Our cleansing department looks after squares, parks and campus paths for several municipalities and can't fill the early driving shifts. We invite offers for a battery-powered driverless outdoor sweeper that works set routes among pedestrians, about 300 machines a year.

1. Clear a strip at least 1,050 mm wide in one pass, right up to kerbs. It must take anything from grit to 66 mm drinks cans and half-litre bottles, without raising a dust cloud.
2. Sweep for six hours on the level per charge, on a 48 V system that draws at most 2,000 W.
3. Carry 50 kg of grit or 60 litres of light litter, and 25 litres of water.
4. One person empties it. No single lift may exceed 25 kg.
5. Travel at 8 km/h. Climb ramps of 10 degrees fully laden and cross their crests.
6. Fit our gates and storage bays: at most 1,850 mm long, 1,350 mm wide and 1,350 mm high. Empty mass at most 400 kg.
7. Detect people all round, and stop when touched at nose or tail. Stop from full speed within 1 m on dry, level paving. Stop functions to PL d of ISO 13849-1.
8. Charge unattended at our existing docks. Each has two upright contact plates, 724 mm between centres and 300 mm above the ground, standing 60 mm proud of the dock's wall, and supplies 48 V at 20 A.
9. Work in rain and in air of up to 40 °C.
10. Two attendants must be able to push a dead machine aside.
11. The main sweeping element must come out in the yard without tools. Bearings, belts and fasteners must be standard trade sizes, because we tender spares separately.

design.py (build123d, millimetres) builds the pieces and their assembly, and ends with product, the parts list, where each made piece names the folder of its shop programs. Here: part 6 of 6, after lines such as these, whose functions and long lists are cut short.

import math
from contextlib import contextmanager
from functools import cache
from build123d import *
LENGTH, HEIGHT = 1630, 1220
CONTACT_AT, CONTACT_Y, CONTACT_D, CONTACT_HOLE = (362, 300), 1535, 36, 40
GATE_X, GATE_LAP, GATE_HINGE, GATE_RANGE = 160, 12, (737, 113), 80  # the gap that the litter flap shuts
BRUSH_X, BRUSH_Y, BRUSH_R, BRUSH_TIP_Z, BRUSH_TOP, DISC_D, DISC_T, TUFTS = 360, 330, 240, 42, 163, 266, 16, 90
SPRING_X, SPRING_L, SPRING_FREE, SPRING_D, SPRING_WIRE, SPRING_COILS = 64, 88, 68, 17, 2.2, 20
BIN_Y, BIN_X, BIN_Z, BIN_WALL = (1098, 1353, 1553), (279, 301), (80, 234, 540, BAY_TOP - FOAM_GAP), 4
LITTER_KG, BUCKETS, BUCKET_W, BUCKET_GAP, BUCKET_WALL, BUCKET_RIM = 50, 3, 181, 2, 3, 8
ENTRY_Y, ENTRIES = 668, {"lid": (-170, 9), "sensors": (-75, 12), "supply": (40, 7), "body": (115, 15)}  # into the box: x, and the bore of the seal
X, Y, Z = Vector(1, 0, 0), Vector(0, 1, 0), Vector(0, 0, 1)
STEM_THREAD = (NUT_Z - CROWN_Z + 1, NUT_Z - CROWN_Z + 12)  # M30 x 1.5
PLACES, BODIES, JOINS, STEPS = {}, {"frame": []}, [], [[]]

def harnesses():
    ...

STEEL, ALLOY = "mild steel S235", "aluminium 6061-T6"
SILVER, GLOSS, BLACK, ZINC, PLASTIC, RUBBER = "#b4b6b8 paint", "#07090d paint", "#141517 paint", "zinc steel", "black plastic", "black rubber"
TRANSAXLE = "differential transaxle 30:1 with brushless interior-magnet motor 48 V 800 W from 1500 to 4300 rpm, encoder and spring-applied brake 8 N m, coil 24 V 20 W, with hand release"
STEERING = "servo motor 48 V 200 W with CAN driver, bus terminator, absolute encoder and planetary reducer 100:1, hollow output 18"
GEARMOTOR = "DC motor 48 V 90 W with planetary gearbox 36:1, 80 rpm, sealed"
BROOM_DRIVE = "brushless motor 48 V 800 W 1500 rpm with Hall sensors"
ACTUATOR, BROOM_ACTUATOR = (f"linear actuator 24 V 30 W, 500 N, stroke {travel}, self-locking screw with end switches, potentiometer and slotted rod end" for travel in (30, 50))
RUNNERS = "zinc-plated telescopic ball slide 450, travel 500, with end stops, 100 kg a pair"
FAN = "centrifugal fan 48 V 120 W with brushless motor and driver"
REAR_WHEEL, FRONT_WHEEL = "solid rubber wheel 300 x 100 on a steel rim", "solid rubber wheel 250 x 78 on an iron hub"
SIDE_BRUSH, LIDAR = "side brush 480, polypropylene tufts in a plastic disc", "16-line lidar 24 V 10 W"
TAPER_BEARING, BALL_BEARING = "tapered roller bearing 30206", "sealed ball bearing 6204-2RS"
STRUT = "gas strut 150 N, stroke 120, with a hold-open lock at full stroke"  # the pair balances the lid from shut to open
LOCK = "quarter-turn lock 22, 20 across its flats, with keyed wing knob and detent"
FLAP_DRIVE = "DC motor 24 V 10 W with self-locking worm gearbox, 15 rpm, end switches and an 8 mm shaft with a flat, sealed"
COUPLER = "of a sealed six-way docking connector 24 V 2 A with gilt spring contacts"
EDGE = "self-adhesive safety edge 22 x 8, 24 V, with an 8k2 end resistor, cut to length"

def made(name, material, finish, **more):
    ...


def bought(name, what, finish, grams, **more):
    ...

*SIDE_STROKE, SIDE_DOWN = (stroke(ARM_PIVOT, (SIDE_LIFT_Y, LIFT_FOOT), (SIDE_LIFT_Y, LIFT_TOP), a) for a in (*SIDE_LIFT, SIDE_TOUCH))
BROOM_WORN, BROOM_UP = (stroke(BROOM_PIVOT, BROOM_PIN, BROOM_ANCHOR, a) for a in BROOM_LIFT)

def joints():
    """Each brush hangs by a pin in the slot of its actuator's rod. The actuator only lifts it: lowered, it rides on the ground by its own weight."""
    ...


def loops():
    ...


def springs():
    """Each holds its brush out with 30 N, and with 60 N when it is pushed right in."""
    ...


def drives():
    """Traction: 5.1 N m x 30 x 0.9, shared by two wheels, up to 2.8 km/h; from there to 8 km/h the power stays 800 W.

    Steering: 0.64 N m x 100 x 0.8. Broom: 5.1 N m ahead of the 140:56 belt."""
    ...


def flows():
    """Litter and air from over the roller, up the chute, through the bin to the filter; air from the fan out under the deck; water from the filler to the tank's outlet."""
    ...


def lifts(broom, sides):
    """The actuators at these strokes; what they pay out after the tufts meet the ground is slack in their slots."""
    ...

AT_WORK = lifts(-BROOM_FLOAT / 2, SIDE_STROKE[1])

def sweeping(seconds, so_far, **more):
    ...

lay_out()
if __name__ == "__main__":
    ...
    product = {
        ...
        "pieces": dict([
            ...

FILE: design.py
            made("Hanger", STEEL, BLACK),
            made("Pivot tube", STEEL, BLACK),
            made("Post", STEEL, BLACK),
            made("Top bar", STEEL, BLACK),
            made("Post foot", STEEL, BLACK),
            made("Shelf tie", STEEL, BLACK),
            made("Cable tray", STEEL, BLACK),
            made("Mast plate", STEEL, BLACK),
            made("Mast", STEEL, BLACK),
            made("Brush arm", STEEL, BLACK),
            made("Drive arm", STEEL, BLACK),
            made("Idler arm", STEEL, BLACK),
            made("Dome bracket", STEEL, BLACK),
            made("Panel bracket", STEEL, BLACK),
            made("Skirt stay", STEEL, BLACK),
            made("Cowl bracket", STEEL, BLACK),
            made("Tail carrier", STEEL, BLACK),
            made("Fork leg", STEEL, ZINC),
            made("Fork crown", STEEL, ZINC),
            made("Flap strip", STEEL, ZINC),
            made("Skirt strip", STEEL, ZINC),
            made("Battery strap", STEEL, ZINC),
            made("Tank strap", STEEL, ZINC),
            made("Bin latch", STEEL, ZINC),
            made("Fan plate", STEEL, ZINC),
            made("Cross shaft", STEEL, ZINC),
            made("Stem", "structural steel S355", ZINC, threads=[{"male": True, "d": 30, "pitch": 1.5, "from": Z * STEM_THREAD[0], "to": Z * STEM_THREAD[1]}]),
            made("Lift boss", STEEL, BLACK),
            made("Lift pin", "stainless steel 303", "stainless steel"),
            made("Front axle", "steel C45", ZINC),
            made("Wheel hub", "steel C45", ZINC),
            made("Drive stub", "steel C45", ZINC),
            made("Idler stub", "steel C45", ZINC),
            made("Motor pulley", "steel C45", ZINC),
            made("Spacer", "steel C45", ZINC),
            made("Clevis pin", "stainless steel 303", "stainless steel"),
            made("Arm pin", "stainless steel 303", "stainless steel"),
            made("Steering head", ALLOY, "aluminium"),
            made("Brush hub", ALLOY, "aluminium"),
            made("Bearing housing", ALLOY, "aluminium"),
            made("Roller pulley", ALLOY, "aluminium"),
            made("Dome ring", ALLOY, "aluminium"),
            made("Lidar collar", ALLOY, BLACK),
            made("Lidar cap", "aluminium 5052-H32", BLACK),
            made("Shelf", "aluminium 5052-H32", "aluminium"),
            made("Filter frame", "aluminium 5052-H32", "aluminium"),
            made("Shaker bar", "aluminium 5052-H32", "aluminium"),
            made("Grab bar", ALLOY, "aluminium"),
            made("Arm bush", "acetal (POM)", "white plastic"),
            made("Knuckle bush", "acetal (POM)", "white plastic"),
            made("Shaft bush", "acetal (POM)", "white plastic"),
            made("Brush guard", "steel DC01", BLACK),
            made("Front flap", "rubber NR", RUBBER),
            made("Litter flap", "rubber NR", RUBBER),
            made("Litter strip", STEEL, ZINC),
            made("Flap carrier", STEEL, ZINC),
            made("Flap bracket", STEEL, BLACK),
            made("Flap pin", "stainless steel 303", "stainless steel"),
            made("Inlet lip", "rubber NR", RUBBER),
            made("Side skirt", "rubber NBR", RUBBER),
            made("Rear flap", "rubber NBR", RUBBER),
            made("Inlet seal", "foam", RUBBER),
            made("Top seal", "foam", RUBBER),
            made("Collar gasket", "foam", RUBBER),
            made("Foam pad", "foam", RUBBER),
            made("Battery pad", "rubber EPDM", RUBBER),
            made("Box gasket", "foam", RUBBER),
            made("Bin", "HDPE", "dark grey plastic"),
            made("Bucket", "HDPE", "grey plastic"),
            made("Tank", "HDPE", "white plastic"),
            made("Body board", "FR4", "green plastic"),
            made("Hood", "ABS", GLOSS),
            made("Left seam strap", "ABS", PLASTIC),
            made("Right seam strap", "ABS", PLASTIC),
            made("Left pillar", "ABS", SILVER),
            made("Right pillar", "ABS", SILVER),
            made("Left side panel", "ABS", SILVER),
            made("Right side panel", "ABS", SILVER),
            made("Tail panel", "ABS", SILVER),
            made("Fascia", "ABS", SILVER),
            made("Lamp lens", "PC", "#ff2a14 plastic"),
            made("Tail lens", "PC", "#ff2a14 plastic"),
            made("Left side door", "ABS", SILVER),
            made("Right side door", "ABS", SILVER),
            made("Filter cover", "ABS", PLASTIC),
            made("Box cover", "ABS", PLASTIC),
            made("Belt guard", "ABS", PLASTIC),
            bought("Transaxle", TRANSAXLE, "aluminium", 25000),
            bought("Half shaft", TRANSAXLE, "steel", 1400),
            bought("Rear rim", REAR_WHEEL, SILVER, 3000),
            bought("Rear tyre", REAR_WHEEL, RUBBER, 4200, material="rubber"),
            bought("Front rim", FRONT_WHEEL, BLACK, 3400),
            bought("Front tyre", FRONT_WHEEL, "#3a3836 rubber", 2300, material="rubber"),
            bought("Steering drive", STEERING, BLACK, 4300),
            bought("Steering output", STEERING, "steel", 340),
            bought("Taper cup", TAPER_BEARING, "steel", 80),
            bought("Taper cone", TAPER_BEARING, "steel", 150),
            bought("Lip seal", "radial shaft seal 40 x 62 x 7, DIN 3760", RUBBER, 20, material="rubber NBR"),
            bought("Locknut", "self-locking bearing nut KM6, M30 x 1.5", "steel", 43),
            bought("Key", "parallel key DIN 6885 A 6 x 6 x 20", "steel", 5),
            bought("Stem key", "parallel key DIN 6885 A 6 x 6 x 32", "steel", 9),
            bought("Bearing inner ring", BALL_BEARING, "steel", 50),
            bought("Bearing outer ring", BALL_BEARING, "steel", 57),
            bought("Brush gearmotor", GEARMOTOR, BLACK, 3200),
            bought("Brush shaft", GEARMOTOR, "steel", 100),
            bought("Brush disc", SIDE_BRUSH, "#55585a plastic", 800, material="PP"),
            bought("Brush bristles", SIDE_BRUSH, "#1d2430 plastic", 700, material="PP"),
            bought("Actuator", ACTUATOR, BLACK, 800),
            bought("Broom actuator", BROOM_ACTUATOR, BLACK, 900),
            bought("Actuator rod", ACTUATOR, "steel", 150),
            bought("Broom rod", BROOM_ACTUATOR, "steel", 200),
            bought("Swing spring", f"extension spring {SPRING_WIRE} x {SPRING_D} x {SPRING_FREE} free, {SPRING_COILS} coils, 3.7 N/mm", ZINC, 32, material="spring steel"),
            bought("Runner channel", RUNNERS, ZINC, 650),
            bought("Runner middle", RUNNERS, ZINC, 550),
            bought("Runner bar", RUNNERS, ZINC, 350),
            bought("Roller", "roller broom 280 x 596, polypropylene tufts in a polyethylene core with 25 hexagon sockets", "#2b3038 plastic", 5500, material="PP"),
            bought("Broom motor", BROOM_DRIVE, BLACK, 8200),
            bought("Broom motor shaft", BROOM_DRIVE, "steel", 300),
            bought("Flap motor", FLAP_DRIVE, BLACK, 400),
            bought("Flap shaft", FLAP_DRIVE, "steel", 15),
            bought("Belt", "V-belt XPZ 937", RUBBER, 60, material="rubber"),
            bought("Backing post", "hexagon standoff M6 x 20, male and female", ZINC, 12),
            bought("Guard post", "hexagon standoff M6 x 45, male and female", ZINC, 29),
            bought("Filter", "pleated polyester panel filter 580 x 400 x 80, 3.5 m2, with gasket flange", "white plastic", 2800),
            bought("Fan", FAN, PLASTIC, 2300),
            bought("Impeller", FAN, "aluminium", 250),
            bought("Exhaust hose", "wire-reinforced rubber air hose 70, cut to length", RUBBER, 300, material="rubber EPDM"),
            bought("Hose clip", "worm-drive hose clip 60 to 80, DIN 3017", "stainless steel", 30),
            bought("Feedthrough", "sealed bulkhead coupler for M12 power plugs, M22 neck", PLASTIC, 20),
            bought("Shaker", "eccentric vibration motor 24 V 20 W", "aluminium", 700),
            bought("Pump", "diaphragm water pump 24 V 20 W, 4 bar, with twin outlet", PLASTIC, 600),
            bought("Filler cap", "vented push-in tank cap 50", "blue plastic", 30, material="rubber"),
            bought("Tank outlet", "push-in tank fitting 16 with strainer, for 6 mm hose", RUBBER, 10, material="rubber"),
            bought("Nozzle", "spray lance 150 with mist nozzle and 0.5 bar anti-drip valve, M12 bulkhead fitting", "brass", 90),
            ("Nozzle nut", {"bought": "ISO4035 M12", "finish": ZINC}),
            bought("Battery", "LiFePO4 battery 48 V 100 Ah in a steel case, with BMS protection, thermistors, CAN and a fused charge port that is dead off the charger", "#24466e paint", 38000),
            bought("Main fuse", "bolt-down fuse 58 V 63 A in its holder", PLASTIC, 150),
            bought("Isolator", "battery isolator switch 48 V 100 A", "red plastic", 250),
            bought("Contactor", "sealed DC contactor 48 V 100 A with precharge and mirror contact, coil 24 V 4 W", PLASTIC, 450),
            bought("Safety relay", "safety controller 24 V 3 W, PL d, IP67, with pulsed two-channel and 8k2 edge inputs, monitored reset, contactor feedback and 2 A outputs", "yellow plastic", 350),
            bought("Brake resistor", "aluminium-clad braking resistor 2 ohm, 5 kJ a stop, IP65", "aluminium", 220),
            bought("Shelf fan", "axial fan 120 x 25, 24 V 5 W, 150 m3/h, IP68, with finger guard", PLASTIC, 220),
            bought("Vent fan", "filter fan 24 V 5 W, 60 m3/h, IP55, with rain louvre and finger guard", PLASTIC, 240, material="ABS"),
            bought("Vent bead", "polyurethane adhesive sealant", RUBBER, 14, material="rubber"),
            bought("Terminal screw", "terminal screw M6 x 14, 8.8, with captive conical spring washer and plain washer", ZINC, 6),
            bought("Fuse block", "sealed five-way fuse block 58 V (25, 25, 10, 10 and 10 A) with two feeds and a negative bus", PLASTIC, 400),
            bought("Terminal boot", "insulating boot for an M6 post", RUBBER, 4, material="rubber"),
            bought("Twin boot", "insulating boot for an M6 post, two outlets", RUBBER, 5, material="rubber"),
            bought("Speaker", "loudspeaker 8 ohm 10 W, weatherproof", PLASTIC, 220),
            bought("Computer", "fanless vehicle computer 24 V 40 W with 4G, GNSS receiver, IMU, camera inputs and a fan output, for up to 70 C", "aluminium", 2200),
            bought("Traction driver", "brushless motor driver 48 V 50 A, IP67, with CAN, two-channel safe torque off and a 56 V braking chopper", "aluminium", 900),
            bought("Broom driver", "brushless motor driver 48 V 30 A, IP67, with CAN and two-channel safe torque off", "aluminium", 900),
            bought("Brush driver", "three-channel DC motor driver 48 V 3 x 5 A, IP67, with CAN, current sensing and two-channel safe torque off", "aluminium", 350),
            bought("Converter", "DC-DC converter 48 V to 24 V 360 W, IP67", "aluminium", 560),
            bought("Sonar hub", "twelve-channel ultrasonic controller 24 V 2 W, IP67, with CAN", "aluminium", 220),
            bought("Lidar base", LIDAR, "aluminium", 330),
            bought("Lidar head", LIDAR, GLOSS, 520),
            bought("Dome sensor", "hemispherical blind-spot lidar 24 V 10 W", GLOSS, 750),
            bought("Lamp strip", "flexible LED turn light strip 24 V 3 W, self-adhesive", "orange plastic", 15),
            bought("Tail strip", "flexible LED tail light strip 24 V 2 W, self-adhesive", "red plastic", 12),
            bought("Sonar", "ultrasonic sensor 40 kHz, snap-in, 25 bezel", "#d5d7da plastic", 18, material="PA6"),
            bought("Camera", "wide-angle remote-driving camera with power over coax, IP67, keyed M12 neck", GLOSS, 25, material="PA6"),
            bought("Vision camera", "monocular vision camera with power over coax, IP67, keyed M12 neck", GLOSS, 25, material="PA6"),
            bought("Side camera", "side-view camera with power over coax, IP67, keyed M12 neck", GLOSS, 25, material="PA6"),
            bought("Camera gasket", "flat EPDM gasket 20 x 1 for a keyed M12 neck", RUBBER, 0.3, material="rubber EPDM"),
            bought("Camera nut", "serrated panel nut M12", PLASTIC, 2),
            bought("Satellite antenna", "GNSS antenna 136, M22 stud with gasket", "#3b4046 plastic", 320),
            bought("Radio antenna", "4G and Wi-Fi dome antenna 140, M22 stud with gasket", SILVER, 220),
            bought("Stop button", "emergency stop button 22 with two normally closed contacts, 24 V 3 A", "red plastic", 60),
            bought("Reset button", "flush push button 22 with a normally open contact, 24 V 3 A, IP67", "blue plastic", 35),
            bought("Safety edge", EDGE, RUBBER, 130, material="rubber"),
            bought("Tail edge", EDGE, RUBBER, 130, material="rubber"),
            bought("Drawer socket", f"socket {COUPLER}", PLASTIC, 20),
            bought("Drawer plug", f"plug {COUPLER}", PLASTIC, 30),
            bought("Guard switch", "coded magnetic guard switch with two channels, 24 V 1 A, IP67", PLASTIC, 25),
            bought("Guard magnet", "coded magnet for a guard switch", PLASTIC, 12, material="PA6"),
            bought("Screen", "LED status screen 160 x 52, USB 5 V 3 W, M22 stud and two locating pins", GLOSS, 200),
            bought("Charging contact", "charging contact 48 V 25 A, a plated copper tip on an insulating post with an M22 neck", PLASTIC, 190),
            bought("Lock", LOCK, "chrome", 40),
            bought("Lock barrel", LOCK, PLASTIC, 30),
            bought("Lock cam", "hook cam 32 for a quarter-turn lock", ZINC, 35),
            bought("Panel nut", "panel nut M22 x 1.5", PLASTIC, 5),
            bought("Handle", "pocket pull handle 130 x 34", PLASTIC, 40, material="ABS"),
            bought("Strut", STRUT, BLACK, 260),
            bought("Strut rod", STRUT, "chrome", 160),
            bought("Knob", "fluted knob screw M6 x 16 with locking patch", PLASTIC, 12),
            bought("Arm knob", "fluted knob screw M8 x 20 with locking patch", PLASTIC, 25),
            bought("Filter knob", "fluted knob screw M6 x 30 with locking patch", PLASTIC, 15),
            bought("Rubber mount", "anti-vibration mount 25 x 20, M6 male and female", RUBBER, 25),
            bought("Buffer", "rubber buffer 24 x 20, M6 stud", RUBBER, 15, material="rubber"),
            bought("Grommet", "open grommet 38 for 6 mm plate", RUBBER, 6, material="rubber"),
            bought("Mast grommet", "open grommet 32 for 6 mm plate", RUBBER, 5, material="rubber"),
            *(bought(f"Cable seal {bore}", f"slit sealing grommet 38 for 6 mm plate and a {bore} mm loom, IP65", RUBBER, 15, material="rubber") for _, bore in ENTRIES.values()),
            bought("Tie mount", "self-adhesive cable tie mount 25 x 25", PLASTIC, 2, material="PA6"),
            bought("Board post", "hexagon standoff M3 x 10, male and female", "brass", 2),
            bought("End washer", "wide washer 6.6 x 26 x 2", ZINC, 8),
            bought("Locking screw", "socket cap screw M6 x 12 with DIN 267-28 locking patch", ZINC, 5),
            ("Dowel", {"bought": "ISO2338 6x20", "finish": ZINC}),
            bought("Weld nut M5", "weld nut DIN 929 M5", BLACK, 2, material=STEEL),
            bought("Weld nut M6", "weld nut DIN 929 M6", BLACK, 3, material=STEEL),
            bought("Left seam bead", "polyurethane adhesive sealant", RUBBER, 7, material="rubber"),
            bought("Right seam bead", "polyurethane adhesive sealant", RUBBER, 7, material="rubber"),
            bought("Lid seal", "self-adhesive EPDM sponge edge seal, cut to length", "#85888b rubber", 45, material="foam"),
            bought("Lid gutter", "self-adhesive EPDM rain channel, cut to length", RUBBER, 230, material="rubber EPDM"),
            bought("Cowl waist seal", "self-adhesive EPDM sponge lip seal, cut to 1.5 m", RUBBER, 70, material="foam"),
            bought("Lid waist seal", "self-adhesive EPDM sponge lip seal, cut to 2.7 m", RUBBER, 130, material="foam"),
            bought("Hub washer", "hardened washer DIN 6340, 13 x 35 x 5", ZINC, 32),
            ("Motor washer", {"bought": "ISO7089 M6", "finish": ZINC}),
            ("Hub nut", {"bought": "ISO7040 M12", "finish": ZINC}),
            ("Latch nut", {"bought": "ISO7040 M6", "finish": ZINC}),
            ("Wave washer", {"bought": "DIN137 M6", "finish": ZINC}),
            bought("Set screw", "socket set screw with dog point ISO 4028, M6 x 30", ZINC, 5),
            ("Pin clip", {"bought": "DIN6799 6", "finish": ZINC}),
            ("Arm clip", {"bought": "DIN6799 9", "finish": ZINC}),
            ("Cap screw M3x6", {"bought": "ISO4762 M3x6", "finish": ZINC}),
            ("Cap screw M4x16", {"bought": "ISO4762 M4x16", "finish": ZINC}),
            ("Cap screw M6x12", {"bought": "ISO4762 M6x12", "finish": ZINC}),
            ("Cap screw M6x16", {"bought": "ISO4762 M6x16", "finish": ZINC}),
            ("Cap screw M6x20", {"bought": "ISO4762 M6x20", "finish": ZINC}),
            ("Cap screw M6x25", {"bought": "ISO4762 M6x25", "finish": ZINC}),
            ("Cap screw M8x12", {"bought": "ISO4762 M8x12", "finish": ZINC}),
            ("Cap screw M8x20", {"bought": "ISO4762 M8x20", "finish": ZINC}),
            ("Cap screw M10x20", {"bought": "ISO4762 M10x20", "finish": ZINC}),
            ("Cap screw M10x25", {"bought": "ISO4762 M10x25", "finish": ZINC}),
            ("Button screw M4x8", {"bought": "ISO7380 M4x8", "finish": ZINC}),
            ("Button screw M4x10", {"bought": "ISO7380 M4x10", "finish": ZINC}),
            ("Button screw M5x8", {"bought": "ISO7380 M5x8", "finish": ZINC}),
            ("Button screw M5x10", {"bought": "ISO7380 M5x10", "finish": ZINC}),
            ("Button screw M5x12", {"bought": "ISO7380 M5x12", "finish": ZINC}),
            ("Button screw M5x16", {"bought": "ISO7380 M5x16", "finish": ZINC}),
            ("Button screw M6x10", {"bought": "ISO7380 M6x10", "finish": ZINC}),
            ("Button screw M6x16", {"bought": "ISO7380 M6x16", "finish": ZINC}),
            ("Button screw M10x25", {"bought": "ISO7380 M10x25", "finish": ZINC}),
        ]),
        "bodies": BODIES,
        "joins": JOINS,
        "joints": joints(),
        "loops": loops(),
        "springs": springs(),
        "couples": [{"follows": "roller", "drive": "broom motor", "between": ["Roller pulley-1", "Motor pulley-1"], "belt": "Belt-1"}],
        "drives": drives(),
        "rolls": {"along": -Y, "wheels": [["front wheel", "Front tyre-1"], ["left wheel", "Rear tyre-1"], ["right wheel", "Rear tyre-2"]]},
        "order": STEPS[0],
        "carries": [{"on": [f"Bucket-{k + 1}" for k in range(BUCKETS)], "newtons": 10 * LITTER_KG}, {"on": ["Tank-1"], "newtons": 250}],
        "tools": [{"on": "Bin-1", "at": (0, BIN_Y[1], BIN_Z[1]), "payload_kg": LITTER_KG}],
        "show": [{"move": {**lifts(BROOM_UP - 1, SIDE_STROKE[0]), "steering": -45}, "seconds": 0.8},
                 {"move": {**lifts(0, SIDE_DOWN), "steering": 0}, "seconds": 1},
                 {"move": AT_WORK, "seconds": 0.4},
                 sweeping(2, 2, roll=600),
                 sweeping(1, 3, roll=900, **{"litter flap": GATE_RANGE}),
                 sweeping(1, 4, steering=45, **{"litter flap": 0})],
        "spec": {"size": [2 * (BRUSH_X + BRUSH_R), LENGTH, HEIGHT], "grams": 320000, "volts": 48, "watts": 2000, "run_hours": 6, "flows": flows(),
                 "loads": [{"on": "Charging contact-1", "newtons": 1470, "way": -Y, "at": (CONTACT_AT[0], LENGTH, CONTACT_AT[1])}]},  # both wheels' peak push on the dock
        "harnesses": harnesses(),
    }
